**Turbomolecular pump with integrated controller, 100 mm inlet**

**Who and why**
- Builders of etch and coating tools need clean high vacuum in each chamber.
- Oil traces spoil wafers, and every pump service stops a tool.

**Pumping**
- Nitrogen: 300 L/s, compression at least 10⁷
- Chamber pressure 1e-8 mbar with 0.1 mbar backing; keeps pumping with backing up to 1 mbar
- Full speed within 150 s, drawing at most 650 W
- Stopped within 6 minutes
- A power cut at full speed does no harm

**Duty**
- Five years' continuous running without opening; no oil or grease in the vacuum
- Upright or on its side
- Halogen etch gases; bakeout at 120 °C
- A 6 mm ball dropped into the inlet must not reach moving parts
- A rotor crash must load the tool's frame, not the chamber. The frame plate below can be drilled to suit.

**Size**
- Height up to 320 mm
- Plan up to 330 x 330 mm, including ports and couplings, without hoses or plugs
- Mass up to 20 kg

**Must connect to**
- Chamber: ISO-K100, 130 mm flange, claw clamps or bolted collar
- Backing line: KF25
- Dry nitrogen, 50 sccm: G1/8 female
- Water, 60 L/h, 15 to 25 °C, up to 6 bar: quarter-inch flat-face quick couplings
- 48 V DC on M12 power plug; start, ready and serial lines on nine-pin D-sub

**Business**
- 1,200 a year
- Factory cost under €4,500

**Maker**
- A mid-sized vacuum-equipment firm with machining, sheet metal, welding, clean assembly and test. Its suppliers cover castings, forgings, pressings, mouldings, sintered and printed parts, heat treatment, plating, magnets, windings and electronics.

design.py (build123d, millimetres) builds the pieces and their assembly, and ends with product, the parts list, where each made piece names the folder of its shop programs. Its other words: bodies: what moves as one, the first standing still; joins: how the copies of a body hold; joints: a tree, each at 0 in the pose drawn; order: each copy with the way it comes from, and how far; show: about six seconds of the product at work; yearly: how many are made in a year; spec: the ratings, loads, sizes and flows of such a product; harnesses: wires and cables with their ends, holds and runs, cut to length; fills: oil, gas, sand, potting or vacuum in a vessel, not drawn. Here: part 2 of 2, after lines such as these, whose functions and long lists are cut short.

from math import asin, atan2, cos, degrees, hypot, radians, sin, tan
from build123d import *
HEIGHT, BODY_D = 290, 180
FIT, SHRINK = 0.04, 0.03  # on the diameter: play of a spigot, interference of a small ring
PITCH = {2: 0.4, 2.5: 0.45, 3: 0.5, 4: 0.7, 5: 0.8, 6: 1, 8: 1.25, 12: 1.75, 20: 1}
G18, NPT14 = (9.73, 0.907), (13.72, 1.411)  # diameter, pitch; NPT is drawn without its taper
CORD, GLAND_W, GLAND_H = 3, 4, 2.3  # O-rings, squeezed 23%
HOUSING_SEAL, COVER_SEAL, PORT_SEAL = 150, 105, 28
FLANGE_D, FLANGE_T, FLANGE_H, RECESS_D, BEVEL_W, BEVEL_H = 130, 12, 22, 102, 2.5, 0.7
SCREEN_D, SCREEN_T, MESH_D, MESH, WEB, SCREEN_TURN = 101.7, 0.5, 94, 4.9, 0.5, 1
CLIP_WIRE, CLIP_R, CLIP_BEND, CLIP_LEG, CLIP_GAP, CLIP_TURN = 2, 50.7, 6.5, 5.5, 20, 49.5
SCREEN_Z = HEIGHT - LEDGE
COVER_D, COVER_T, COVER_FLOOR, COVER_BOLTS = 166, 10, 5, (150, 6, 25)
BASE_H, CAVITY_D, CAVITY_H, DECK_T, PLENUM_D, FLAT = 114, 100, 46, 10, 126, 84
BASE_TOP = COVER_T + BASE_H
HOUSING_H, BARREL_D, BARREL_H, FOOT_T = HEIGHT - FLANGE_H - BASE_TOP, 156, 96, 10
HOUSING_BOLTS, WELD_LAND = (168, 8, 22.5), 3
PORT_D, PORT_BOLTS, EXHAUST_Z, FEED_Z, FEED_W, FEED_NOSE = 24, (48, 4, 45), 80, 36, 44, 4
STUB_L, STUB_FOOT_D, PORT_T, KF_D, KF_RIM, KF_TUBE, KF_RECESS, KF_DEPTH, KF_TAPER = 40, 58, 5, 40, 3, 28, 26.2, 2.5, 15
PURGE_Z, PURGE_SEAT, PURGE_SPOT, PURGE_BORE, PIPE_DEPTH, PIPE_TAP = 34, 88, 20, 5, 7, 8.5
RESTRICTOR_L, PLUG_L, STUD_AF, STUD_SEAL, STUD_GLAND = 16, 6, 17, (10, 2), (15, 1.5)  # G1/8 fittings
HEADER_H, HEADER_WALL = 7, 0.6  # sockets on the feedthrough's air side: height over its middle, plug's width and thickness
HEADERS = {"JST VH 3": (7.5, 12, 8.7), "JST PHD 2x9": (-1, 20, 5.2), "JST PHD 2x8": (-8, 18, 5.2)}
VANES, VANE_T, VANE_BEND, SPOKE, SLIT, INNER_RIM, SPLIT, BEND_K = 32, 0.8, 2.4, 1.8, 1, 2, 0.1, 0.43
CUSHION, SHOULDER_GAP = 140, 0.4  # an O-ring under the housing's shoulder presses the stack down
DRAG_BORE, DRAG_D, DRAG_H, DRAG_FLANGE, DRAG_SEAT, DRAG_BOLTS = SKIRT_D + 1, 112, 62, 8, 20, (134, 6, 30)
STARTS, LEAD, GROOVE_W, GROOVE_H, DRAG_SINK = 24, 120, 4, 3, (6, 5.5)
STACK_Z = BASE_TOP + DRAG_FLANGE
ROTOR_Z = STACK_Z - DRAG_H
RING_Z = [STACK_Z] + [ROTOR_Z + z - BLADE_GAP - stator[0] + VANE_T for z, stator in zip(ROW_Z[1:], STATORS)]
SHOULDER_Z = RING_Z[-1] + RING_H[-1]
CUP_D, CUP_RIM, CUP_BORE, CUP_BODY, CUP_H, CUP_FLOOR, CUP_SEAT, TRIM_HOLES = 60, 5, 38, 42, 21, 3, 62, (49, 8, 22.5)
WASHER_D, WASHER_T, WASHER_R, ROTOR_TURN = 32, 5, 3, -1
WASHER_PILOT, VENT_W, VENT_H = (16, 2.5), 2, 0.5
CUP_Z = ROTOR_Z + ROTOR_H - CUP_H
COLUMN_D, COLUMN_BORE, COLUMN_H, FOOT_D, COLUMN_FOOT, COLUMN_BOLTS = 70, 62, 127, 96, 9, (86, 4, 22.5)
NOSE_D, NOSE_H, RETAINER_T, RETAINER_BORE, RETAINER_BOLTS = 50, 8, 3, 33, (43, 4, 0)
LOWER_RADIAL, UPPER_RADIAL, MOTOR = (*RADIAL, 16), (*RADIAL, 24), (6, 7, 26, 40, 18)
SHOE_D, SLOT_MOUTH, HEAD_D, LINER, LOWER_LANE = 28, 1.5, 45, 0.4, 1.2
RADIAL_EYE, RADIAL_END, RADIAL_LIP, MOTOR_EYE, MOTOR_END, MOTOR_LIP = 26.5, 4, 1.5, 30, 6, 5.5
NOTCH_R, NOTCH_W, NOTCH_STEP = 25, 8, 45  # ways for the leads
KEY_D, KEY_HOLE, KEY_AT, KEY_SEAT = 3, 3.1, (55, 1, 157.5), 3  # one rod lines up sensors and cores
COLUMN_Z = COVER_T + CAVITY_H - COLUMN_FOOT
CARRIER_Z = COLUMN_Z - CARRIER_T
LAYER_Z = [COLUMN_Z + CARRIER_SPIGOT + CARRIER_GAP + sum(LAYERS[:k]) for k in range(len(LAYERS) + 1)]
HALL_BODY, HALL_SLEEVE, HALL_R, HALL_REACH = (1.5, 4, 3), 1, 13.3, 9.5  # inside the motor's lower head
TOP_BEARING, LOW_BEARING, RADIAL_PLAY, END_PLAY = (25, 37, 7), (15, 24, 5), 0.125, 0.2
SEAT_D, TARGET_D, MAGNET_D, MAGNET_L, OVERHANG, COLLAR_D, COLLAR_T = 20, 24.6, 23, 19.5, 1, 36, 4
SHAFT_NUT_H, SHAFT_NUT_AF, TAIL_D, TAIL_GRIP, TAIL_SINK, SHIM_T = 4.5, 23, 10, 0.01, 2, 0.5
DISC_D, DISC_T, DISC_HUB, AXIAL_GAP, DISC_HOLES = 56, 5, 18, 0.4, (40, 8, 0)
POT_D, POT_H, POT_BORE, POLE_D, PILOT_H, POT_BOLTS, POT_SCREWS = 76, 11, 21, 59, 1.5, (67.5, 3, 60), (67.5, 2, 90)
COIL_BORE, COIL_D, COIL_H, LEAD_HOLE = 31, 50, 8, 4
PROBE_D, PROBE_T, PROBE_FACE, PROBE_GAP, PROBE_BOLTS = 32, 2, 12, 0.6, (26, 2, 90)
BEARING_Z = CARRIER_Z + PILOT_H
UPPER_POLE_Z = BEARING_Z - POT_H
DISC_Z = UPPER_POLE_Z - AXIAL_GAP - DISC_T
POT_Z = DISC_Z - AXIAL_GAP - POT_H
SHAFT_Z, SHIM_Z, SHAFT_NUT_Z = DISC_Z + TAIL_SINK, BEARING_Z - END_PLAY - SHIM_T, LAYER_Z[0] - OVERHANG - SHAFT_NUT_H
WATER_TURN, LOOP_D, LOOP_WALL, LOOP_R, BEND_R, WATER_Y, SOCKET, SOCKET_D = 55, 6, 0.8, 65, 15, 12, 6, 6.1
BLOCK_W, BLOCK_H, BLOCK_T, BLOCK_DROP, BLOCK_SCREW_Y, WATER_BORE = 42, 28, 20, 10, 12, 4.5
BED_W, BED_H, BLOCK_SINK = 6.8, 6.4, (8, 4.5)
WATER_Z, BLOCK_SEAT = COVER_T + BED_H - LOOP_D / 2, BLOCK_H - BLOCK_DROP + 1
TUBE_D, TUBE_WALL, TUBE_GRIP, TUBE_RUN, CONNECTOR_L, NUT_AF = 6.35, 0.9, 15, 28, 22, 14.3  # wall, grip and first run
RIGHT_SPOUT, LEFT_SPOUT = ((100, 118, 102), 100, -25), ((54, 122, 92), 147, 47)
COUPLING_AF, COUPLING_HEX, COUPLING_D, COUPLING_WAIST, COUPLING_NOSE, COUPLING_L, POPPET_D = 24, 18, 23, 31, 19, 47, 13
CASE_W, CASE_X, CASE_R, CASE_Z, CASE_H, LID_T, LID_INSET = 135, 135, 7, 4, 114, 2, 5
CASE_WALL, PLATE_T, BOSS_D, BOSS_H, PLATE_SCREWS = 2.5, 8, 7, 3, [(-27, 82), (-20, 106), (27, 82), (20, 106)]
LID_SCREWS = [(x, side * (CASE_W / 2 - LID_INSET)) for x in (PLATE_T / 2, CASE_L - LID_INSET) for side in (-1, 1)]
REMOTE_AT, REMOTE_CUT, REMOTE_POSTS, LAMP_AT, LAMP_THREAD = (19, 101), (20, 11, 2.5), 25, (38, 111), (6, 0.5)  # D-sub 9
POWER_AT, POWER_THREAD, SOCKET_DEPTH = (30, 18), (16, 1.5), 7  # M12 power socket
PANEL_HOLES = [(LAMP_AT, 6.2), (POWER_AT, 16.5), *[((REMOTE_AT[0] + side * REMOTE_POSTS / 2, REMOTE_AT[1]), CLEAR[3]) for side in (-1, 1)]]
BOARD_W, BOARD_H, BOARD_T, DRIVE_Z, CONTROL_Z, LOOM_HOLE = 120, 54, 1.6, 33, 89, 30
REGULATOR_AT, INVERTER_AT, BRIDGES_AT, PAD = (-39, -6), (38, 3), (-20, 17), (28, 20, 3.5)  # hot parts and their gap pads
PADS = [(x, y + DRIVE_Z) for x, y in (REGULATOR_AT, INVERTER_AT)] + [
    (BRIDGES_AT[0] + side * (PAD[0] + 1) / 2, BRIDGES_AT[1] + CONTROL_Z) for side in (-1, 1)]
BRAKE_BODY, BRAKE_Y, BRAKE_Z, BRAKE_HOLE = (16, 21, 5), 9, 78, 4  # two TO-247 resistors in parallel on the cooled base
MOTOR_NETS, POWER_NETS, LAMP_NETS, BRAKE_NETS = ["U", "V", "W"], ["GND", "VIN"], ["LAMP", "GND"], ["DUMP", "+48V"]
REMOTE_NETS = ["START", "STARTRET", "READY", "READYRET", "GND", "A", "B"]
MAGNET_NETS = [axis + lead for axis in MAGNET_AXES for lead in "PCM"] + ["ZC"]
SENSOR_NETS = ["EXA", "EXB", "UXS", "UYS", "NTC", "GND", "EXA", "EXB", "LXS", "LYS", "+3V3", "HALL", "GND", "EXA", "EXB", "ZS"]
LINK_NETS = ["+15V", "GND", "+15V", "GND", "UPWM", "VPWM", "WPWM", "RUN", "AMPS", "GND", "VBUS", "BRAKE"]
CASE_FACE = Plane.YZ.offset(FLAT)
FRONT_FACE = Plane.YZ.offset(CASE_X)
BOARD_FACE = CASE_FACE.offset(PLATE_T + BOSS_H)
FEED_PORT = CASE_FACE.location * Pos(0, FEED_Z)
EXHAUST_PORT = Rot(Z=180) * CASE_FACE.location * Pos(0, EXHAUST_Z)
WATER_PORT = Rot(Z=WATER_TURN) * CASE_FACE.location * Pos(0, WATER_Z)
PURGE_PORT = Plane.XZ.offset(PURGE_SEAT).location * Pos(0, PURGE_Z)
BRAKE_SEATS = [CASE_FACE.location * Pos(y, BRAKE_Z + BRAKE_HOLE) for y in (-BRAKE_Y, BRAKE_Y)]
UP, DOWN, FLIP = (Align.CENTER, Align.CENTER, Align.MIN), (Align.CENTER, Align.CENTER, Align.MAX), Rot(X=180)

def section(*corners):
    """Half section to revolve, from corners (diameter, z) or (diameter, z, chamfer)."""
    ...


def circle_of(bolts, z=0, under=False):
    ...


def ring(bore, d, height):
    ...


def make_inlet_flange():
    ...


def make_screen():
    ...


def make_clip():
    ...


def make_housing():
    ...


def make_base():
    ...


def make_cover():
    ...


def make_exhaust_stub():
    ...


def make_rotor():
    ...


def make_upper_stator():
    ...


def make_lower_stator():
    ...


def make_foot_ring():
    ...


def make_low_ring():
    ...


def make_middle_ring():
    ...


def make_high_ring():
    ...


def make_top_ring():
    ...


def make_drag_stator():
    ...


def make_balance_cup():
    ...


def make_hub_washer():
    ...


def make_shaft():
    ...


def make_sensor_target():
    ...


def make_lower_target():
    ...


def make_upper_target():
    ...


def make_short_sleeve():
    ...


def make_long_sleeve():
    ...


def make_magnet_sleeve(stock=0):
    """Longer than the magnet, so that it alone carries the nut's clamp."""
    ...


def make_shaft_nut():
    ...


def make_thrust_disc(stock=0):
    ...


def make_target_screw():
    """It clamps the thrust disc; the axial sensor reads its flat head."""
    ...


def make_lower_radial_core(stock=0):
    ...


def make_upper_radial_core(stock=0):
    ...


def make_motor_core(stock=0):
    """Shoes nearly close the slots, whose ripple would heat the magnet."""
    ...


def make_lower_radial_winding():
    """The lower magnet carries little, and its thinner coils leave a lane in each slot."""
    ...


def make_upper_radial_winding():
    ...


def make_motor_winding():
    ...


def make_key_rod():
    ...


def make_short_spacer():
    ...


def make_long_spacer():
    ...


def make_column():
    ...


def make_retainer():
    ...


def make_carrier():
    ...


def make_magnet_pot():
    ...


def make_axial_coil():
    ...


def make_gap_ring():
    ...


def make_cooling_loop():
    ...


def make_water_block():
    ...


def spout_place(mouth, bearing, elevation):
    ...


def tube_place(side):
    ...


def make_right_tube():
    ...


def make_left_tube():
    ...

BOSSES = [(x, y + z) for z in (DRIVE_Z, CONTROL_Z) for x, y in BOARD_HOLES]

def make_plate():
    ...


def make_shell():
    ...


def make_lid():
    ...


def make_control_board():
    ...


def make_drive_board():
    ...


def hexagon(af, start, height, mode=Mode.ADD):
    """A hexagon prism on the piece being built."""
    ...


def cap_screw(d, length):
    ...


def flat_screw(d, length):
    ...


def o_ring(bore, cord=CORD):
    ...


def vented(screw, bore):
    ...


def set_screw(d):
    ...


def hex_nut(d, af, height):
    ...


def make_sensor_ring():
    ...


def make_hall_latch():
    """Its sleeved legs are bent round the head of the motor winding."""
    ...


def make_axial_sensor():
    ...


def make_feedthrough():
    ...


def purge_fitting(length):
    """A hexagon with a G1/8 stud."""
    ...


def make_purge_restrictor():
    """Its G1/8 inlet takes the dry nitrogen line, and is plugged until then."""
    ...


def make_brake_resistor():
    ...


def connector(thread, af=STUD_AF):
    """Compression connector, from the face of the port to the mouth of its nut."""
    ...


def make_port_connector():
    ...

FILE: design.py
def make_coupling():
    nose, tip = COUPLING_NOSE, COUPLING_L
    with BuildPart() as coupling:
        hexagon(COUPLING_AF, 0, COUPLING_HEX)
        revolve(section((0, 0), (COUPLING_AF + 2.5, 0, 1), (COUPLING_AF + 2.5, COUPLING_HEX, 1), (0, COUPLING_HEX)), mode=Mode.INTERSECT)
        revolve(section((0, COUPLING_HEX), (COUPLING_D, COUPLING_HEX), (COUPLING_D, COUPLING_WAIST, 1.5), (nose, COUPLING_WAIST),
                        (nose, tip - 5.5), (nose - 2, tip - 4.5), (nose - 2, tip - 3.5), (nose, tip - 2.5), (nose, tip, 0.5), (0, tip)))
        with Locations((0, 0, tip - 1)):  # seam round the flat-faced poppet
            add(ring(POPPET_D - 0.8, POPPET_D, 1), mode=Mode.SUBTRACT)
        with Locations(FLIP):
            CounterBoreHole(4, NPT14[0] / 2, PIPE_DEPTH + 3, tip - 4)
    return coupling.part


def make_remote_socket():
    with BuildPart() as socket:
        Box(31, 12.5, 0.8, align=UP)
        with BuildSketch() as hood:
            Trapezoid(17, 8.3, 80, rotation=180)
            fillet(hood.vertices(), 2)
        extrude(amount=SOCKET_DEPTH, both=True)
        with Locations(*[(2.77 * k / 2, 1.4 * (-1) ** k, SOCKET_DEPTH) for k in range(-4, 5)]):
            Hole(0.55, 4)
        with GridLocations(REMOTE_POSTS, 0, 2, 1):
            Hole(1.6)
    return socket.part


def make_jack_post():
    with BuildPart() as post:
        hexagon(4.8, 0, 4.8)
        Cylinder(3 / 2, SOCKET_DEPTH, align=DOWN)
        with Locations((0, 0, 4.8)):
            Hole(1.4, 4)
    return post.part


def make_power_socket():
    with BuildPart() as socket:
        hexagon(19, 0, 3)
        revolve(section((0, -SOCKET_DEPTH), (POWER_THREAD[0], -SOCKET_DEPTH), (POWER_THREAD[0], 1), (12, 1), (12, 14), (10, 14), (10, 5), (0, 5)))
        with Locations((0, 0, 5)), PolarLocations(2.9, 4, 45):
            Cylinder(0.75, 7, align=UP)
    return socket.part


def make_lamp():
    with BuildPart() as lamp:
        revolve(section((0, -SOCKET_DEPTH), (LAMP_THREAD[0], -SOCKET_DEPTH), (LAMP_THREAD[0], 0), (7.5, 0), (7.5, 2, 1), (0, 2)))
        Cylinder(2, 5, align=UP)
        fillet(lamp.edges().sort_by(Axis.Z)[-1], 1.2)
    return lamp.part


def thread(size, start, end, male=True):
    return {"male": male, "d": size[0], "pitch": size[1], "from": [0, 0, start], "to": [0, 0, end]}


def copies(name, *numbers):
    """All copies up to one number, or from one number to another."""
    first, last = (1, *numbers)[-2:]
    return [f"{name}-{k}" for k in range(first, last + 1)]


def put(names, way=None, travel=40):
    step = {"put": [names] if isinstance(names, str) else names}
    return step | {"from": list(way), "travel": travel} if way else step


if __name__ == "__main__":
    seal = CORD / 2 - GLAND_H
    halves = [Rot(Z=0), Rot(Z=180)]
    spouts = [spout_place(*spout) * Pos(Z=CONNECTOR_L) for spout in (RIGHT_SPOUT, LEFT_SPOUT)]
    water_ports = [WATER_PORT * Pos(x, 0, BLOCK_T) for x in (-WATER_Y, WATER_Y)]
    lids = [Pos(FLAT, 0, CASE_Z + CASE_H), Pos(FLAT, 0, CASE_Z) * FLIP]
    pots = [Pos(Z=BEARING_Z) * FLIP, Pos(Z=POT_Z)]
    behind_panel = [FRONT_FACE.location * Pos(*at, -CASE_WALL) * FLIP for at, _ in PANEL_HOLES]

    def each(piece, places):
        return [place * piece for place in places]

    def layers(piece, numbers, shift=0):
        return [Pos(Z=LAYER_Z[k] + shift) * piece for k in numbers]

    assembly = Compound(children=[
        Pos(Z=COVER_T) * make_base(),  # Base-1
        Pos() * make_cover(),  # Cover-1
        Pos(Z=COVER_T - seal) * o_ring(COVER_SEAL),  # Cover seal-1
        *each(flat_screw(5, 16), circle_of(COVER_BOLTS, under=True)),  # Cover screw
        Pos(Z=BASE_TOP) * make_housing(),  # Housing-1
        Pos(Z=BASE_TOP + seal) * o_ring(HOUSING_SEAL),  # Housing seal-1
        *each(cap_screw(6, 20), circle_of(HOUSING_BOLTS, BASE_TOP + FOOT_T)),  # Housing screw
        Pos(Z=HEIGHT - FLANGE_H) * make_inlet_flange(),  # Inlet flange-1
        Pos(Z=SCREEN_Z) * Rot(Z=SCREEN_TURN) * make_screen(),  # Screen-1
        Pos(Z=SCREEN_Z + SCREEN_T + CLIP_WIRE / 2) * Rot(Z=CLIP_TURN + CLIP_GAP / 2) * make_clip(),  # Clip-1
        EXHAUST_PORT * make_exhaust_stub(),  # Exhaust stub-1
        FEED_PORT * make_feedthrough(),  # Feedthrough-1
        *each(o_ring(PORT_SEAL), [port * Pos(Z=seal) for port in (EXHAUST_PORT, FEED_PORT)]),  # Port seal
        *each(cap_screw(4, 12), [port * p for port in (EXHAUST_PORT, FEED_PORT) for p in circle_of(PORT_BOLTS, PORT_T)]),  # Port screw
        PURGE_PORT * make_purge_restrictor(),  # Purge restrictor-1
        PURGE_PORT * Pos(Z=RESTRICTOR_L) * purge_fitting(PLUG_L),  # Purge plug-1
        *each(o_ring(*STUD_SEAL), [PURGE_PORT * Pos(Z=z + STUD_GLAND[1] / 2) for z in (0, RESTRICTOR_L)]),  # Purge seal
        Pos(Z=ROTOR_Z) * make_drag_stator(),  # Drag stator-1
        *each(vented(cap_screw(3, 8), 0.8), circle_of(DRAG_BOLTS, STACK_Z - DRAG_SINK[1])),  # Drag screw
        Pos(Z=RING_Z[0]) * make_foot_ring(),  # Foot ring-1
        Pos(Z=RING_Z[1]) * make_low_ring(),  # Low ring-1
        Pos(Z=RING_Z[2]) * make_middle_ring(),  # Middle ring-1
        Pos(Z=RING_Z[3]) * make_high_ring(),  # High ring-1
        Pos(Z=RING_Z[4]) * make_top_ring(),  # Top ring-1
        Pos(Z=SHOULDER_Z - GLAND_H / 2) * o_ring(CUSHION),  # Stack O-ring-1
        *each(make_lower_stator(), [Pos(Z=z - VANE_T) * half for z in RING_Z[1:3] for half in halves]),  # Lower stator
        *each(make_upper_stator(), [Pos(Z=z - VANE_T) * half for z in RING_Z[3:] for half in halves]),  # Upper stator
        Pos(Z=ROTOR_Z) * make_rotor(),  # Rotor-1
        Pos(Z=CUP_Z) * Rot(Z=ROTOR_TURN) * make_balance_cup(),  # Balance cup-1
        Pos(Z=CUP_Z + CUP_FLOOR) * make_hub_washer(),  # Hub washer-1
        Pos(Z=CUP_Z + CUP_FLOOR + WASHER_T) * vented(cap_screw(12, 25), VENT_W),  # Hub screw-1
        *each(set_screw(4), [Rot(Z=ROTOR_TURN) * p for p in circle_of(TRIM_HOLES, CUP_Z + CUP_H - 1)[2::4]]),  # Upper trim screw
        Pos(Z=SHAFT_Z) * make_shaft(),  # Shaft-1
        *layers(make_sensor_target(), (0, 8), -OVERHANG),  # Sensor target
        *layers(make_short_sleeve(), (1, 7), OVERHANG),  # Short sleeve
        Pos(Z=LAYER_Z[2] - OVERHANG) * make_lower_target(),  # Lower target-1
        Pos(Z=LAYER_Z[6] - OVERHANG) * make_upper_target(),  # Upper target-1
        *layers(make_long_sleeve(), (3, 5), OVERHANG),  # Long sleeve
        Pos(Z=LAYER_Z[4] + (MOTOR[-1] - MAGNET_L) / 2) * ring(SEAT_D + FIT, MAGNET_D, MAGNET_L),  # Magnet-1
        Pos(Z=LAYER_Z[4] - OVERHANG) * make_magnet_sleeve(),  # Magnet sleeve-1
        Pos(Z=SHAFT_NUT_Z) * make_shaft_nut(),  # Shaft nut-1
        Pos(Z=SHIM_Z) * ring(TAIL_D + 0.1, DISC_HUB, SHIM_T),  # Shim-1
        Pos(Z=DISC_Z) * make_thrust_disc(),  # Thrust disc-1
        *each(set_screw(3), circle_of(DISC_HOLES, DISC_Z + 1, under=True)[::4]),  # Lower trim screw
        Pos(Z=DISC_Z) * FLIP * make_target_screw(),  # Target screw-1
        Pos(Z=COLUMN_Z) * make_column(),  # Column-1
        circle_of(KEY_AT, LAYER_Z[0])[0] * make_key_rod(),  # Key rod-1
        *layers(make_sensor_ring(), (0, 8)),  # Sensor ring
        *layers(make_short_spacer(), (1, 7)),  # Short spacer
        Pos(Z=LAYER_Z[2]) * make_lower_radial_core(),  # Lower radial core-1
        Pos(Z=LAYER_Z[2]) * make_lower_radial_winding(),  # Lower radial winding-1
        Pos(Z=LAYER_Z[6]) * make_upper_radial_core(),  # Upper radial core-1
        Pos(Z=LAYER_Z[6]) * make_upper_radial_winding(),  # Upper radial winding-1
        *layers(make_long_spacer(), (3, 5)),  # Long spacer
        Pos(Z=LAYER_Z[4]) * make_motor_core(),  # Motor core-1
        Pos(Z=LAYER_Z[4]) * make_motor_winding(),  # Motor winding-1
        Pos(HALL_R, 0, LAYER_Z[4]) * make_hall_latch(),  # Hall latch-1
        Pos(Z=COLUMN_Z + COLUMN_H - TOP_BEARING[2]) * ring(*TOP_BEARING),  # Upper bearing-1
        Pos(Z=COLUMN_Z + COLUMN_H) * make_retainer(),  # Retainer-1
        *each(vented(flat_screw(2.5, 8), 0.7), circle_of(RETAINER_BOLTS, COLUMN_Z + COLUMN_H + RETAINER_T)),  # Retainer screw
        Pos(Z=CARRIER_Z) * make_carrier(),  # Carrier-1
        *each(cap_screw(4, 25), circle_of(COLUMN_BOLTS, CARRIER_Z, under=True)),  # Column screw
        *each(ring(*LOW_BEARING), [Pos(Z=BEARING_Z + k * LOW_BEARING[2]) for k in (0, 1)]),  # Lower bearing
        *each(make_magnet_pot(), pots),  # Magnet pot
        *each(make_axial_coil(), [pot * Pos(Z=POT_H - COIL_H) for pot in pots]),  # Axial coil
        *each(flat_screw(3, 16), circle_of(POT_SCREWS, UPPER_POLE_Z + PILOT_H, under=True)),  # Upper pot screw
        Pos(Z=POT_Z + POT_H - PILOT_H) * make_gap_ring(),  # Gap ring-1
        *each(cap_screw(4, 35), circle_of(POT_BOLTS, POT_Z, under=True)),  # Pot screw
        Pos(Z=POT_Z) * make_axial_sensor(),  # Axial sensor-1
        *each(vented(cap_screw(2.5, 6), 0.7), circle_of(PROBE_BOLTS, POT_Z - PROBE_T, under=True)),  # Sensor screw
        Pos(Z=WATER_Z) * Rot(Z=WATER_TURN) * make_cooling_loop(),  # Cooling loop-1
        WATER_PORT * make_water_block(),  # Water block-1
        *each(cap_screw(4, 25), [port * Pos(0, BLOCK_SCREW_Y, -BLOCK_SINK[1]) for port in water_ports]),  # Block screw
        *each(make_port_connector(), water_ports),  # Port connector
        *each(o_ring(*STUD_SEAL), [port * Pos(Z=STUD_GLAND[1] / 2) for port in water_ports]),  # Water seal
        tube_place(-1) * make_right_tube(),  # Right tube-1
        tube_place(1) * make_left_tube(),  # Left tube-1
        *each(connector(NPT14), [spout * FLIP for spout in spouts]),  # Tube connector
        *each(make_coupling(), spouts),  # Coupling
        CASE_FACE.location * make_plate(),  # Plate-1
        *each(flat_screw(5, 16), [CASE_FACE.location * Pos(x, y, PLATE_T) for x, y in PLATE_SCREWS]),  # Plate screw
        *each(make_brake_resistor(), BRAKE_SEATS),  # Brake resistor
        *each(cap_screw(3, 10), [seat * Pos(Z=BRAKE_BODY[2]) for seat in BRAKE_SEATS]),  # Resistor screw
        *each(Box(*PAD, align=UP), [CASE_FACE.location * Pos(x, y, PLATE_T) for x, y in PADS]),  # Gap pad
        BOARD_FACE.location * Pos(0, DRIVE_Z) * make_drive_board(),  # Drive board-1
        BOARD_FACE.location * Pos(0, CONTROL_Z) * make_control_board(),  # Control board-1
        *each(cap_screw(3, 8), [BOARD_FACE.location * Pos(x, y, BOARD_T) for x, y in BOSSES]),  # Board screw
        Pos(FLAT, 0, CASE_Z) * make_shell(),  # Shell-1
        *each(make_lid(), lids),  # Lid
        *each(flat_screw(2, 6), [lid * Pos(x, y, LID_T) for lid in lids for x, y in LID_SCREWS]),  # Lid screw
        FRONT_FACE.location * Pos(REMOTE_AT) * make_remote_socket(),  # Remote socket-1
        *each(make_jack_post(), [FRONT_FACE.location * Pos(REMOTE_AT) * Pos(side * REMOTE_POSTS / 2, 0, 0.8) for side in (-1, 1)]),  # Jack post
        FRONT_FACE.location * Pos(POWER_AT) * make_power_socket(),  # Power socket-1
        FRONT_FACE.location * Pos(LAMP_AT) * make_lamp(),  # Lamp-1
        behind_panel[0] * hex_nut(LAMP_THREAD[0], 8, 2),  # Lamp nut-1
        behind_panel[1] * hex_nut(POWER_THREAD[0], 19, 3),  # Socket nut-1
        *each(hex_nut(3, 5.5, 2.4), behind_panel[2:]),  # Post nut
    ])

AL, STAINLESS, LAMINATION = "aluminium 6061-T6", "stainless steel 304L", "electrical steel NO20"
MADE = [
    (STAINLESS, "stainless steel", ["Inlet flange", "Housing", "Exhaust stub", "Hub washer", "Retainer", "Carrier", "Key rod", "Shaft nut"]),
    ("stainless steel 316L", "stainless steel", ["Screen", "Cooling loop", "Water block", "Right tube", "Left tube"]),
    ("stainless spring steel 301", "stainless steel", ["Clip"]),
    ("aluminium 7075-T6", "nickel", ["Rotor", "Balance cup"]),
    ("aluminium 7075-T6", "aluminium", ["Short sleeve", "Long sleeve"]),
    # Sizes hold over the nickel, which is 0.025 thick; threads and the column's bore are plugged in the bath.
    # Only the stators' sheet grows, by 0.05, and the ring above each stage is turned that much shorter
    (AL, "nickel", ["Upper stator", "Lower stator", "Drag stator", "Base", "Foot ring", "Low ring", "Middle ring", "High ring",
                    "Top ring", "Column"]),
    (AL, "aluminium", ["Cover", "Short spacer", "Long spacer", "Gap ring", "Plate"]),
    ("aluminium 6063-T6", "aluminium", ["Shell"]),
    ("aluminium 5052-H32", "aluminium", ["Lid"]),
    ("alloy steel 42CrMo4", "steel", ["Shaft"]),
    ("alloy steel 42CrMo4", "nickel", ["Thrust disc", "Target screw"]),
    ("mild steel S235", "nickel", ["Magnet pot"]),
    ("titanium grade 5", "titanium", ["Magnet sleeve"]),
    (LAMINATION, "steel", ["Sensor target", "Lower target", "Upper target", "Lower radial core", "Upper radial core", "Motor core"]),
    ("copper winding", "copper", ["Lower radial winding", "Upper radial winding", "Motor winding", "Axial coil"]),
    ("FR4", "green plastic", ["Drive board", "Control board"])]
FASTENERS = {"Cover screw": "ISO10642 M5x16", "Housing screw": "ISO4762 M6x20", "Port screw": "ISO4762 M4x12",
             "Upper trim screw": "ISO4026 M4x4", "Lower trim screw": "ISO4026 M3x3", "Column screw": "ISO4762 M4x25",
             "Upper pot screw": "ISO10642 M3x16", "Pot screw": "ISO4762 M4x35", "Block screw": "ISO4762 M4x25",
             "Plate screw": "ISO10642 M5x16", "Resistor screw": "ISO4762 M3x10", "Board screw": "ISO4762 M3x8",
             "Lid screw": "ISO10642 M2x6", "Post nut": "ISO4032 M3"}
VENTED = {"Hub screw": ("cap", 12, 25), "Drag screw": ("cap", 3, 8), "Retainer screw": ("countersunk", 2.5, 8),
          "Sensor screw": ("cap", 2.5, 6)}  # for the blind holes in the vacuum
SEALS = {"Housing seal": (HOUSING_SEAL, CORD), "Cover seal": (COVER_SEAL, CORD), "Port seal": (PORT_SEAL, CORD), "Purge seal": STUD_SEAL,
         "Water seal": STUD_SEAL, "Stack O-ring": (CUSHION, CORD)}
STEEL = {"material": "stainless steel 316", "finish": "stainless steel"}
RACES = {"material": "stainless steel 440C", "finish": "steel"}
PIECES = {
    **{name: {"folder": name.lower().replace(" ", "_"), "material": material, "finish": finish}
       for material, finish, names in MADE for name in names},
    **{name: {"bought": size, **STEEL} for name, size in FASTENERS.items()},
    **{name: {"bought": f"ORING {bore}x{cord}", "material": "rubber FKM"} for name, (bore, cord) in SEALS.items()},
    **{name: {"bought": f"vented socket {head} screw M{d}x{length}", "threads": [thread((d, PITCH[d]), 0, -length)], **STEEL}
       for name, (head, d, length) in VENTED.items()},
    "Upper bearing": {"bought": "full-complement hybrid ball bearing 25 x 37 x 7, width to 0.01, Si3N4 balls, dry MoS2", **RACES},
    "Lower bearing": {"bought": "full-complement hybrid angular-contact ball bearing 15 x 24 x 5, paired to 0.01, Si3N4 balls, dry MoS2", **RACES},
    "Shim": {"bought": "hardened shim ring 10 x 18 x 0.5", **RACES},  # picked from 0.3 to 0.7, to centre the disc between its poles
    "Magnet": {"bought": "SmCo ring magnet 23 x 20.04 x 19.5, two poles", "material": "magnet SmCo", "finish": "steel", "grams": 16},
    "Sensor ring": {"bought": "inductive two-axis position sensor ring with thermistor, half bridges for 40 kHz, 3.3 V 0.1 W",
                    "material": "PEEK", "finish": "black plastic", "grams": 40},
    "Hall latch": {"bought": "Hall latch TO-92S with PTFE-sleeved leads, 3.3 V 0.01 W", "finish": "black plastic", "grams": 0.2},
    "Axial sensor": {"bought": "inductive position sensor, half bridge for 40 kHz, 3.3 V 0.05 W",
                     "material": "PEEK", "finish": "black plastic", "grams": 8},
    "Feedthrough": {"bought": "hermetic feedthrough with plug sockets, 3 power and 34 signal pins", "grams": 70, **STEEL},
    "Purge restrictor": {"bought": "purge restrictor 50 sccm with filter, G1/8 male x female", **STEEL,
                         "threads": [thread(G18, 0, -PIPE_DEPTH), thread(G18, RESTRICTOR_L, RESTRICTOR_L - PIPE_TAP, False)]},
    "Purge plug": {"bought": "blanking plug G1/8", "threads": [thread(G18, 0, -PIPE_DEPTH)], **STEEL},
    "Brake resistor": {"bought": "thick-film resistor TO-247 with leads, 56 ohm 100 W, on thermal paste", "finish": "black plastic", "grams": 6},
    "Gap pad": {"bought": "soft thermal gap pad 28 x 20 x 3.5, adhesive on one side", "material": "silicone", "finish": "grey plastic", "grams": 6},
    "Port connector": {"bought": "compression connector 1/4 tube x G1/8", "threads": [thread(G18, 0, -PIPE_DEPTH)], **STEEL},
    "Tube connector": {"bought": "compression connector 1/4 tube x 1/4 NPT", "threads": [thread(NPT14, 0, -PIPE_DEPTH)], **STEEL},
    "Coupling": {"bought": "flat-face quick coupling nipple, 1/4 NPT", "threads": [thread(NPT14, 0, PIPE_DEPTH + 3, False)], **STEEL},
    "Remote socket": {"bought": "D-sub 9 panel socket", "finish": "nickel", "grams": 7},
    "Jack post": {"bought": "D-sub jack post M3", "threads": [thread((3, PITCH[3]), 0, -SOCKET_DEPTH)], **STEEL},
    "Power socket": {"bought": "M12 power panel socket 63 V 16 A", "finish": "nickel", "grams": 20, "threads": [thread(POWER_THREAD, 0, -SOCKET_DEPTH)]},
    "Lamp": {"bought": "panel LED green 2 V 10 mA in M6 bezel", "finish": "chrome", "grams": 2, "threads": [thread(LAMP_THREAD, 0, -SOCKET_DEPTH)]},
    "Lamp nut": {"bought": "panel nut M6x0.5", "threads": [thread(LAMP_THREAD, 0, 2, False)], **STEEL},
    "Socket nut": {"bought": "panel nut M16x1.5", "threads": [thread(POWER_THREAD, 0, 3, False)], **STEEL}}
PIECES["Clip"]["flexible"] = True  # pinched by its ends to go in and out

ABOVE, BELOW, RIGHT, LEFT, FRONT = (0, 0, 1), (0, 0, -1), (1, 0, 0), (-1, 0, 0), (0, -1, 0)
WATER_WAY = tuple(Plane(WATER_PORT).z_dir)
ON_SHAFT = ["Sensor target-2", "Short sleeve-2", "Upper target-1", "Long sleeve-2",
            "Long sleeve-1", "Lower target-1", "Short sleeve-1", "Sensor target-1"]
IN_COLUMN = ["Sensor ring-2", "Short spacer-2", "Upper radial core-1", "Long spacer-2", "Motor core-1",
             "Long spacer-1", "Lower radial core-1", "Short spacer-1", "Sensor ring-1"]
WOUND = {name: name.replace("core", "winding") for name in IN_COLUMN if "core" in name}
TRIM_SCREWS = copies("Upper trim screw", 2) + copies("Lower trim screw", 2)  # weights in thread locker; the balancing run picks their holes
RINGS = ["Foot ring-1", "Low ring-1", "Middle ring-1", "High ring-1", "Top ring-1"]
HALVES = copies("Lower stator", 4) + copies("Upper stator", 4)
TUBES = [(1, "Right tube-1", spout_place(*RIGHT_SPOUT)), (2, "Left tube-1", spout_place(*LEFT_SPOUT))]

ORDER = [
    {"group": "magnet", "steps": [put("Magnet-1"), put("Magnet sleeve-1", ABOVE)]},
    # The clamped rings are ground on the shaft. The whole rotor is balanced with its disc, which is marked and comes off again
    {"group": "rotor", "steps": [
        put("Shaft-1"), *[put(name, BELOW, 150) for name in [*ON_SHAFT[:4], "@magnet", *ON_SHAFT[4:], "Shaft nut-1"]],
        put("Rotor-1", ABOVE, 130), put("Balance cup-1", ABOVE), put("Hub washer-1", ABOVE), put("Hub screw-1", ABOVE, 50),
        put(TRIM_SCREWS[:2], ABOVE)]},
    {"group": "disc", "steps": [put("Thrust disc-1"), put(TRIM_SCREWS[2:], BELOW)]},
    *[{"group": name, "steps": [put(name), {"put": [coils], "in_place": "wound"}] + [put("Hall latch-1", BELOW)] * (name == "Motor core-1")}
      for name, coils in WOUND.items()],
    # The stators are stacked on the key rod and a mandrel; the column is dropped over them at 150 C, and potted
    {"group": "column", "steps": [
        put("Key rod-1"), *[put("@" * (name in WOUND) + name, BELOW, 120) for name in IN_COLUMN], put("Column-1", ABOVE, 120),
        put("Upper bearing-1", ABOVE), put("Retainer-1", ABOVE), put(copies("Retainer screw", 4), ABOVE)]},
    *[{"group": f"pot {k}", "steps": [put(f"Magnet pot-{k}"), put(f"Axial coil-{k}", way)]} for k, way in ((1, BELOW), (2, ABOVE))],
    {"group": "carrier", "steps": [
        put("Carrier-1"), *[put(name, BELOW) for name in ("Lower bearing-2", "Lower bearing-1", "@pot 1", copies("Upper pot screw", 2))]]},
    {"group": "cooler", "steps": [put("Cooling loop-1"), put("Water block-1", WATER_WAY)]},
    {"group": "housing", "steps": [put("Housing-1"), put("Inlet flange-1", ABOVE)]},
    {"group": "shell", "steps": [put("Shell-1"), put(["Remote socket-1", "Power socket-1", "Lamp-1"], RIGHT), put(copies("Jack post", 2), RIGHT),
                                 put(["Lamp nut-1", "Socket nut-1", *copies("Post nut", 2)], LEFT)]},
    put("Base-1"), put("@column", BELOW, 180), put("@carrier", BELOW, 60), put(copies("Column screw", 4), BELOW, 70),
    put("Drag stator-1", ABOVE, 120), put(copies("Drag screw", 6), ABOVE, 70), put("@rotor", ABOVE, 180),
    *[put(name, BELOW, 60) for name in ("Shim-1", "@disc", "Target screw-1", "Gap ring-1",
                                        "@pot 2", copies("Pot screw", 3), "Axial sensor-1", copies("Sensor screw", 2))],
    put("Port seal-2", RIGHT), put("Feedthrough-1", RIGHT), put(copies("Port screw", 5, 8), RIGHT),
    put("@cooler", BELOW), put(copies("Block screw", 2), WATER_WAY),
    put("Cover seal-1", BELOW), put("Cover-1", BELOW), put(copies("Cover screw", 6), BELOW),
    put(RINGS[0], ABOVE, 100),
    *[step for k in range(4) for step in (put(HALVES[2 * k], RIGHT, 100), put(HALVES[2 * k + 1], LEFT, 100), put(RINGS[k + 1], ABOVE, 100))],
    put(["Housing seal-1", "Stack O-ring-1"], ABOVE, 100), put("@housing", ABOVE, 100), put(copies("Housing screw", 8), ABOVE, 180),
    put("Screen-1", ABOVE), put("Clip-1", ABOVE),
    put("Port seal-1", LEFT), put("Exhaust stub-1", LEFT), put(copies("Port screw", 4), LEFT, 60),
    put("Purge seal-1", FRONT), put("Purge restrictor-1", FRONT), put("Purge seal-2", FRONT), put("Purge plug-1", FRONT),
    put("Plate-1", RIGHT), put(copies("Plate screw", 4), RIGHT),
    put(copies("Brake resistor", 2), RIGHT), put(copies("Resistor screw", 2), RIGHT),
    put(copies("Gap pad", len(PADS)), RIGHT), put(["Drive board-1", "Control board-1"], RIGHT),
    put(copies("Board screw", len(BOSSES)), RIGHT), put("@shell", RIGHT, 50),
    put("Lid-1", RIGHT, 60), put(copies("Lid screw", 4), ABOVE), put("Lid-2", BELOW), put(copies("Lid screw", 5, 8), BELOW),
    *[put(name, WATER_WAY) for name in (copies("Water seal", 2), copies("Port connector", 2), "Left tube-1", "Right tube-1")],
    *[put(f"{name}-{k}", Plane(spout).z_dir) for k, _, spout in TUBES for name in ("Tube connector", "Coupling")]]


def polar(radius, angle, z, aside=0):
    return tuple(Vector(radius, aside, z).rotate(Axis.Z, angle))


def down_the_column(angle, side, top):
    """Through the notches of the cores to a dab of epoxy in the carrier."""
    points = [polar(NOTCH_R + 2.4, angle, z, 1.8 * side) for z in (top, LAYER_Z[0]) if z < top + 1]
    return points * (top > LAYER_Z[0]), {"by": "glue", "on": "Carrier-1", "at": polar(38, angle, COLUMN_Z - 4, 3 * side), "along": polar(1, angle, 0)}


def winding_lead(layer, end, angle, side):
    top = LAYER_Z[layer + 1]
    return polar(HEAD_D / 2, angle, top + end - 1, 1.8 * side), polar(1, angle, 0), *down_the_column(angle, side, top - 4)


def sensor_lead(layer, side):
    return polar(NOTCH_R - 0.7, NOTCH_STEP, LAYER_Z[layer], 1.8 * side), BELOW, *down_the_column(NOTCH_STEP, side, LAYER_Z[layer] - 8)


def coil_lead(z):
    return (COIL_D / 2 - 0.5, 0, z), RIGHT, [(POT_D / 2, 0, z)], None


HALL_LEAD = (HALL_R + HALL_REACH, 0, LAYER_Z[4] - MOTOR_END - HALL_SLEEVE / 2), RIGHT, *down_the_column(0, -1, LAYER_Z[3] - 4)

# What is wired inside the vacuum: copy, nets, place of its pins on the feedthrough, lead, free lengths
UNITS = [("Motor winding-1", MOTOR_NETS, (0, 7.5), winding_lead(4, MOTOR_END, 0, 1), (84, 85)),
         ("Upper radial winding-1", MAGNET_NETS[:6], (-6.5, 3), winding_lead(6, RADIAL_END, -NOTCH_STEP, 1), (119, 95)),
         ("Lower radial winding-1", MAGNET_NETS[6:12], (-6.5, -2), winding_lead(2, RADIAL_END, -NOTCH_STEP, -1), (51, 105)),
         ("Axial coil-1", MAGNET_NETS[12:14], (-1, 0), coil_lead(UPPER_POLE_Z + POT_H / 2), (100,)),
         ("Axial coil-2", MAGNET_NETS[14:], (-4, -6), coil_lead(POT_Z + POT_H / 2), (100,)),
         ("Sensor ring-2", SENSOR_NETS[:6], (6.5, 3), sensor_lead(8, -1), (119, 95)),
         ("Sensor ring-1", SENSOR_NETS[6:10], (6.5, -2), sensor_lead(0, 1), (23, 105)),
         ("Hall latch-1", SENSOR_NETS[10:13], (0, -3), HALL_LEAD, (53, 100)),
         ("Axial sensor-1", SENSOR_NETS[13:], (4.5, -6), ((PROBE_D / 2, 0, POT_Z - 1.2), RIGHT, [(POT_D / 2, 4, POT_Z - 2)], None), (110,))]
HEAVY, MEDIUM, FINE = ("AWG18 PTFE black", 10), ("AWG26 PTFE red", 1.7), ("AWG28 PTFE white", 0.03)  # wire, amps


def feed_end(nets, y, z):
    """Solder cups on the feedthrough's vacuum side, in rows of three."""
    pitch = 3.5 if nets == MOTOR_NETS else 1.8
    pins = [(FLAT - FEED_NOSE, y + pitch * (k % 3 - 1), FEED_Z + z - pitch * (k // 3)) for k in range(len(nets))]
    middle = [sum(c) / len(pins) for c in zip(*pins)]
    return {"on": "Feedthrough-1", "by": "solder", "at": middle, "out": LEFT, "pins": {str(k): pin for k, pin in enumerate(pins, 1)}}


def header(kind):
    return {"on": "Feedthrough-1", "by": kind, "at": (FLAT + PORT_T + HEADER_H, 0, FEED_Z + HEADERS[kind][0]), "out": RIGHT, "row": (0, 1, 0)}


def panel_end(copy, at, pitch):
    return {"on": copy, "by": "solder", "at": (CASE_X - SOCKET_DEPTH, *at), "out": LEFT, "row": (0, 1, 0), "pitch": pitch}


def plug(board, number):
    return {"board": f"{board} board-1", "ref": f"J{number}"}


def harness(name, after, a, b, nets, wire, way, hold=None):
    return {"name": name, "after": after, "ends": {"a": a, "b": b}, "holds": {"dab": hold} if hold else {}, "runs": [["a", *way, "b"]],
            "wires": [[net, f"a.{k}", f"b.{k}", *wire] for k, net in enumerate(nets, 1)]}


def inner_harness(unit, wire):
    copy, nets, pins, (at, out, points, hold), lengths = unit
    lead = {"on": copy, "by": "lead", "at": at, "out": out}
    way = [lengths[0], *points] + ["dab", lengths[-1]] * bool(hold)
    return harness(f"Leads of {copy}", "Axial sensor-1", lead, feed_end(nets, *pins), nets, wire, way, hold)


BOARDS_IN = "Board screw-1"

BRAKE_LEADS = {f"r{k}": {"on": f"Brake resistor-{k}", "by": "lead", "at": (FLAT + 3, y, BRAKE_Z - BRAKE_BODY[1] / 2), "out": BELOW}
               for k, y in enumerate((-BRAKE_Y, BRAKE_Y), 1)}
BRAKE_RUNS = [[end, length, (FLAT + PLATE_T, y, FEED_Z + 18), (FLAT + 2 * PLATE_T, y, FEED_Z + 7), "b"]  # out through the drive board's window
              for end, length, y in (("r1", 80, -10), ("r2", 70, 10))]
HARNESSES = [
    *[inner_harness(unit, wire) for unit, wire in zip(UNITS, [HEAVY] + 4 * [MEDIUM] + 4 * [FINE])],
    harness("Motor", BOARDS_IN, plug("Drive", 2), header("JST VH 3"), MOTOR_NETS, HEAVY, [75]),
    harness("Magnets", BOARDS_IN, plug("Control", 2), header("JST PHD 2x8"), MAGNET_NETS, MEDIUM, [90]),
    harness("Sensors", BOARDS_IN, plug("Control", 3), header("JST PHD 2x9"), SENSOR_NETS, FINE, [65]),
    {"name": "Brake", "after": BOARDS_IN, "ends": {**BRAKE_LEADS, "b": plug("Drive", 4)}, "runs": BRAKE_RUNS,
     "wires": [[net, f"{end}.{k}", f"b.{k}", "AWG26 PTFE black", 1] for end in BRAKE_LEADS for k, net in enumerate(BRAKE_NETS, 1)]},
    harness("Link", BOARDS_IN, plug("Drive", 3), plug("Control", 1), LINK_NETS, MEDIUM, [85]),
    harness("Supply", BOARDS_IN, plug("Drive", 1), panel_end("Power socket-1", POWER_AT, 5), POWER_NETS, ("AWG16 PTFE red", 12), [105]),
    harness("Remote", BOARDS_IN, plug("Control", 4), panel_end("Remote socket-1", REMOTE_AT, 1.8), REMOTE_NETS, FINE, [85]),
    harness("Lamp", BOARDS_IN, plug("Control", 5), panel_end("Lamp-1", LAMP_AT, 2.5), LAMP_NETS, FINE, [80])]

product = {
    "name": "Magnetically levitated turbomolecular pump with integrated controller",
    "yearly": 1200,
    "pieces": PIECES,
    "bodies": {"frame": [], "rotor": ["Rotor-1", "Balance cup-1", "Hub washer-1", "Hub screw-1", "Shaft-1", *ON_SHAFT, "Magnet-1",
                                      "Magnet sleeve-1", "Shaft nut-1", "Shim-1", "Thrust disc-1", "Target screw-1", *TRIM_SCREWS]},
    "joins": [["Inlet flange-1", "Housing-1", "weld"],  # filled from inside; the register stays open to the air
              ["Cooling loop-1", "Water block-1", "braze"],
              ["Clip-1", "Inlet flange-1", "snap"],
              # Each outer piece goes on warm; the rotor at 120 C at most, which keeps its temper, and it is pressed home
              ["Rotor-1", "Shaft-1", "press"], ["Balance cup-1", "Rotor-1", "press"], ["Hub washer-1", "Balance cup-1", "press"],
              ["Thrust disc-1", "Shaft-1", "press"], ["Magnet sleeve-1", "Magnet-1", "press"],
              ["Cooling loop-1", "Base-1", "glue"],
              *[[pad, "Plate-1", "glue"] for pad in copies("Gap pad", len(PADS))],
              # Retaining compound and thread locker
              *[[name, "Shaft-1", "glue"] for name in [*ON_SHAFT, "Magnet-1", "Shaft nut-1", "Target screw-1"]],
              *[[name, "Column-1", "press" if name in WOUND else "glue"] for name in [*IN_COLUMN, "Key rod-1"]],
              *[[coils, name, "glue"] for name, coils in WOUND.items()],
              *[[f"Axial coil-{k}", f"Magnet pot-{k}", "glue"] for k in (1, 2)], ["Hall latch-1", "Motor winding-1", "glue"],
              *[[f"{end} connector-{k}", tube, "crimp"] for k, tube, _ in TUBES for end in ("Port", "Tube")]],  # a nut swages the ferrules
    # The rotor floats in its magnets, and rests in the backup bearings only when the power is off
    "joints": [{"name": "spin", "type": "hinge", "on": "frame", "moves": "rotor", "at": [0, 0, LAYER_Z[4]], "axis": [0, 0, 1]}],
    "fills": [{"in": "Column-1", "of": "epoxy potting", "litres": 0.07}],  # heat-conducting, cast in vacuum round the mandrel
    "order": ORDER,
    "harnesses": HARNESSES,
    "spec": {
        "mates": [["Inlet flange-1", "ISO-K100 flange", [0, 0, HEIGHT], ABOVE],
                  ["Exhaust stub-1", "KF25 flange", [-FLAT - STUB_L, 0, EXHAUST_Z], LEFT],
                  ["Base-1", "G1/8"], ["Water block-1", "G1/8"]],
        "vacuum": ["Inlet flange-1", "Housing-1", "Base-1", "Cover-1", "Exhaust stub-1", "Feedthrough-1", "Purge restrictor-1", "Purge plug-1"],
        "mbar": 1e-8, "bake_c": 120,
        "wetted": ["Cooling loop-1", "Water block-1", "Right tube-1", "Left tube-1"],
        "size": [None, None, HEIGHT], "grams": 17000, "rpm": 50000, "volts": 48, "watts": 560,  # ratings; the watts are for run-up
        "loads": [{"in": "Cooling loop-1", "bar": 6}, {"joint": "spin", "newton_metres": 0.1}],
        "flows": [{"of": "water", "bar": 6, "bore": 4, **{end: tuple((spout * Pos(Z=CONNECTOR_L + COUPLING_HEX)).position)
                                                         for end, (_, _, spout) in zip(("in", "out"), TUBES)}},
                  {"of": "nitrogen", "bar": 0.002, "in": [0, 0, SCREEN_Z - 3], "out": [5 - FLAT - STUB_L, 0, EXHAUST_Z]}]},
    "show": [{"light": True, "seconds": 1}, {"move": {"spin": 720}, "seconds": 5, "steady": True}],
}
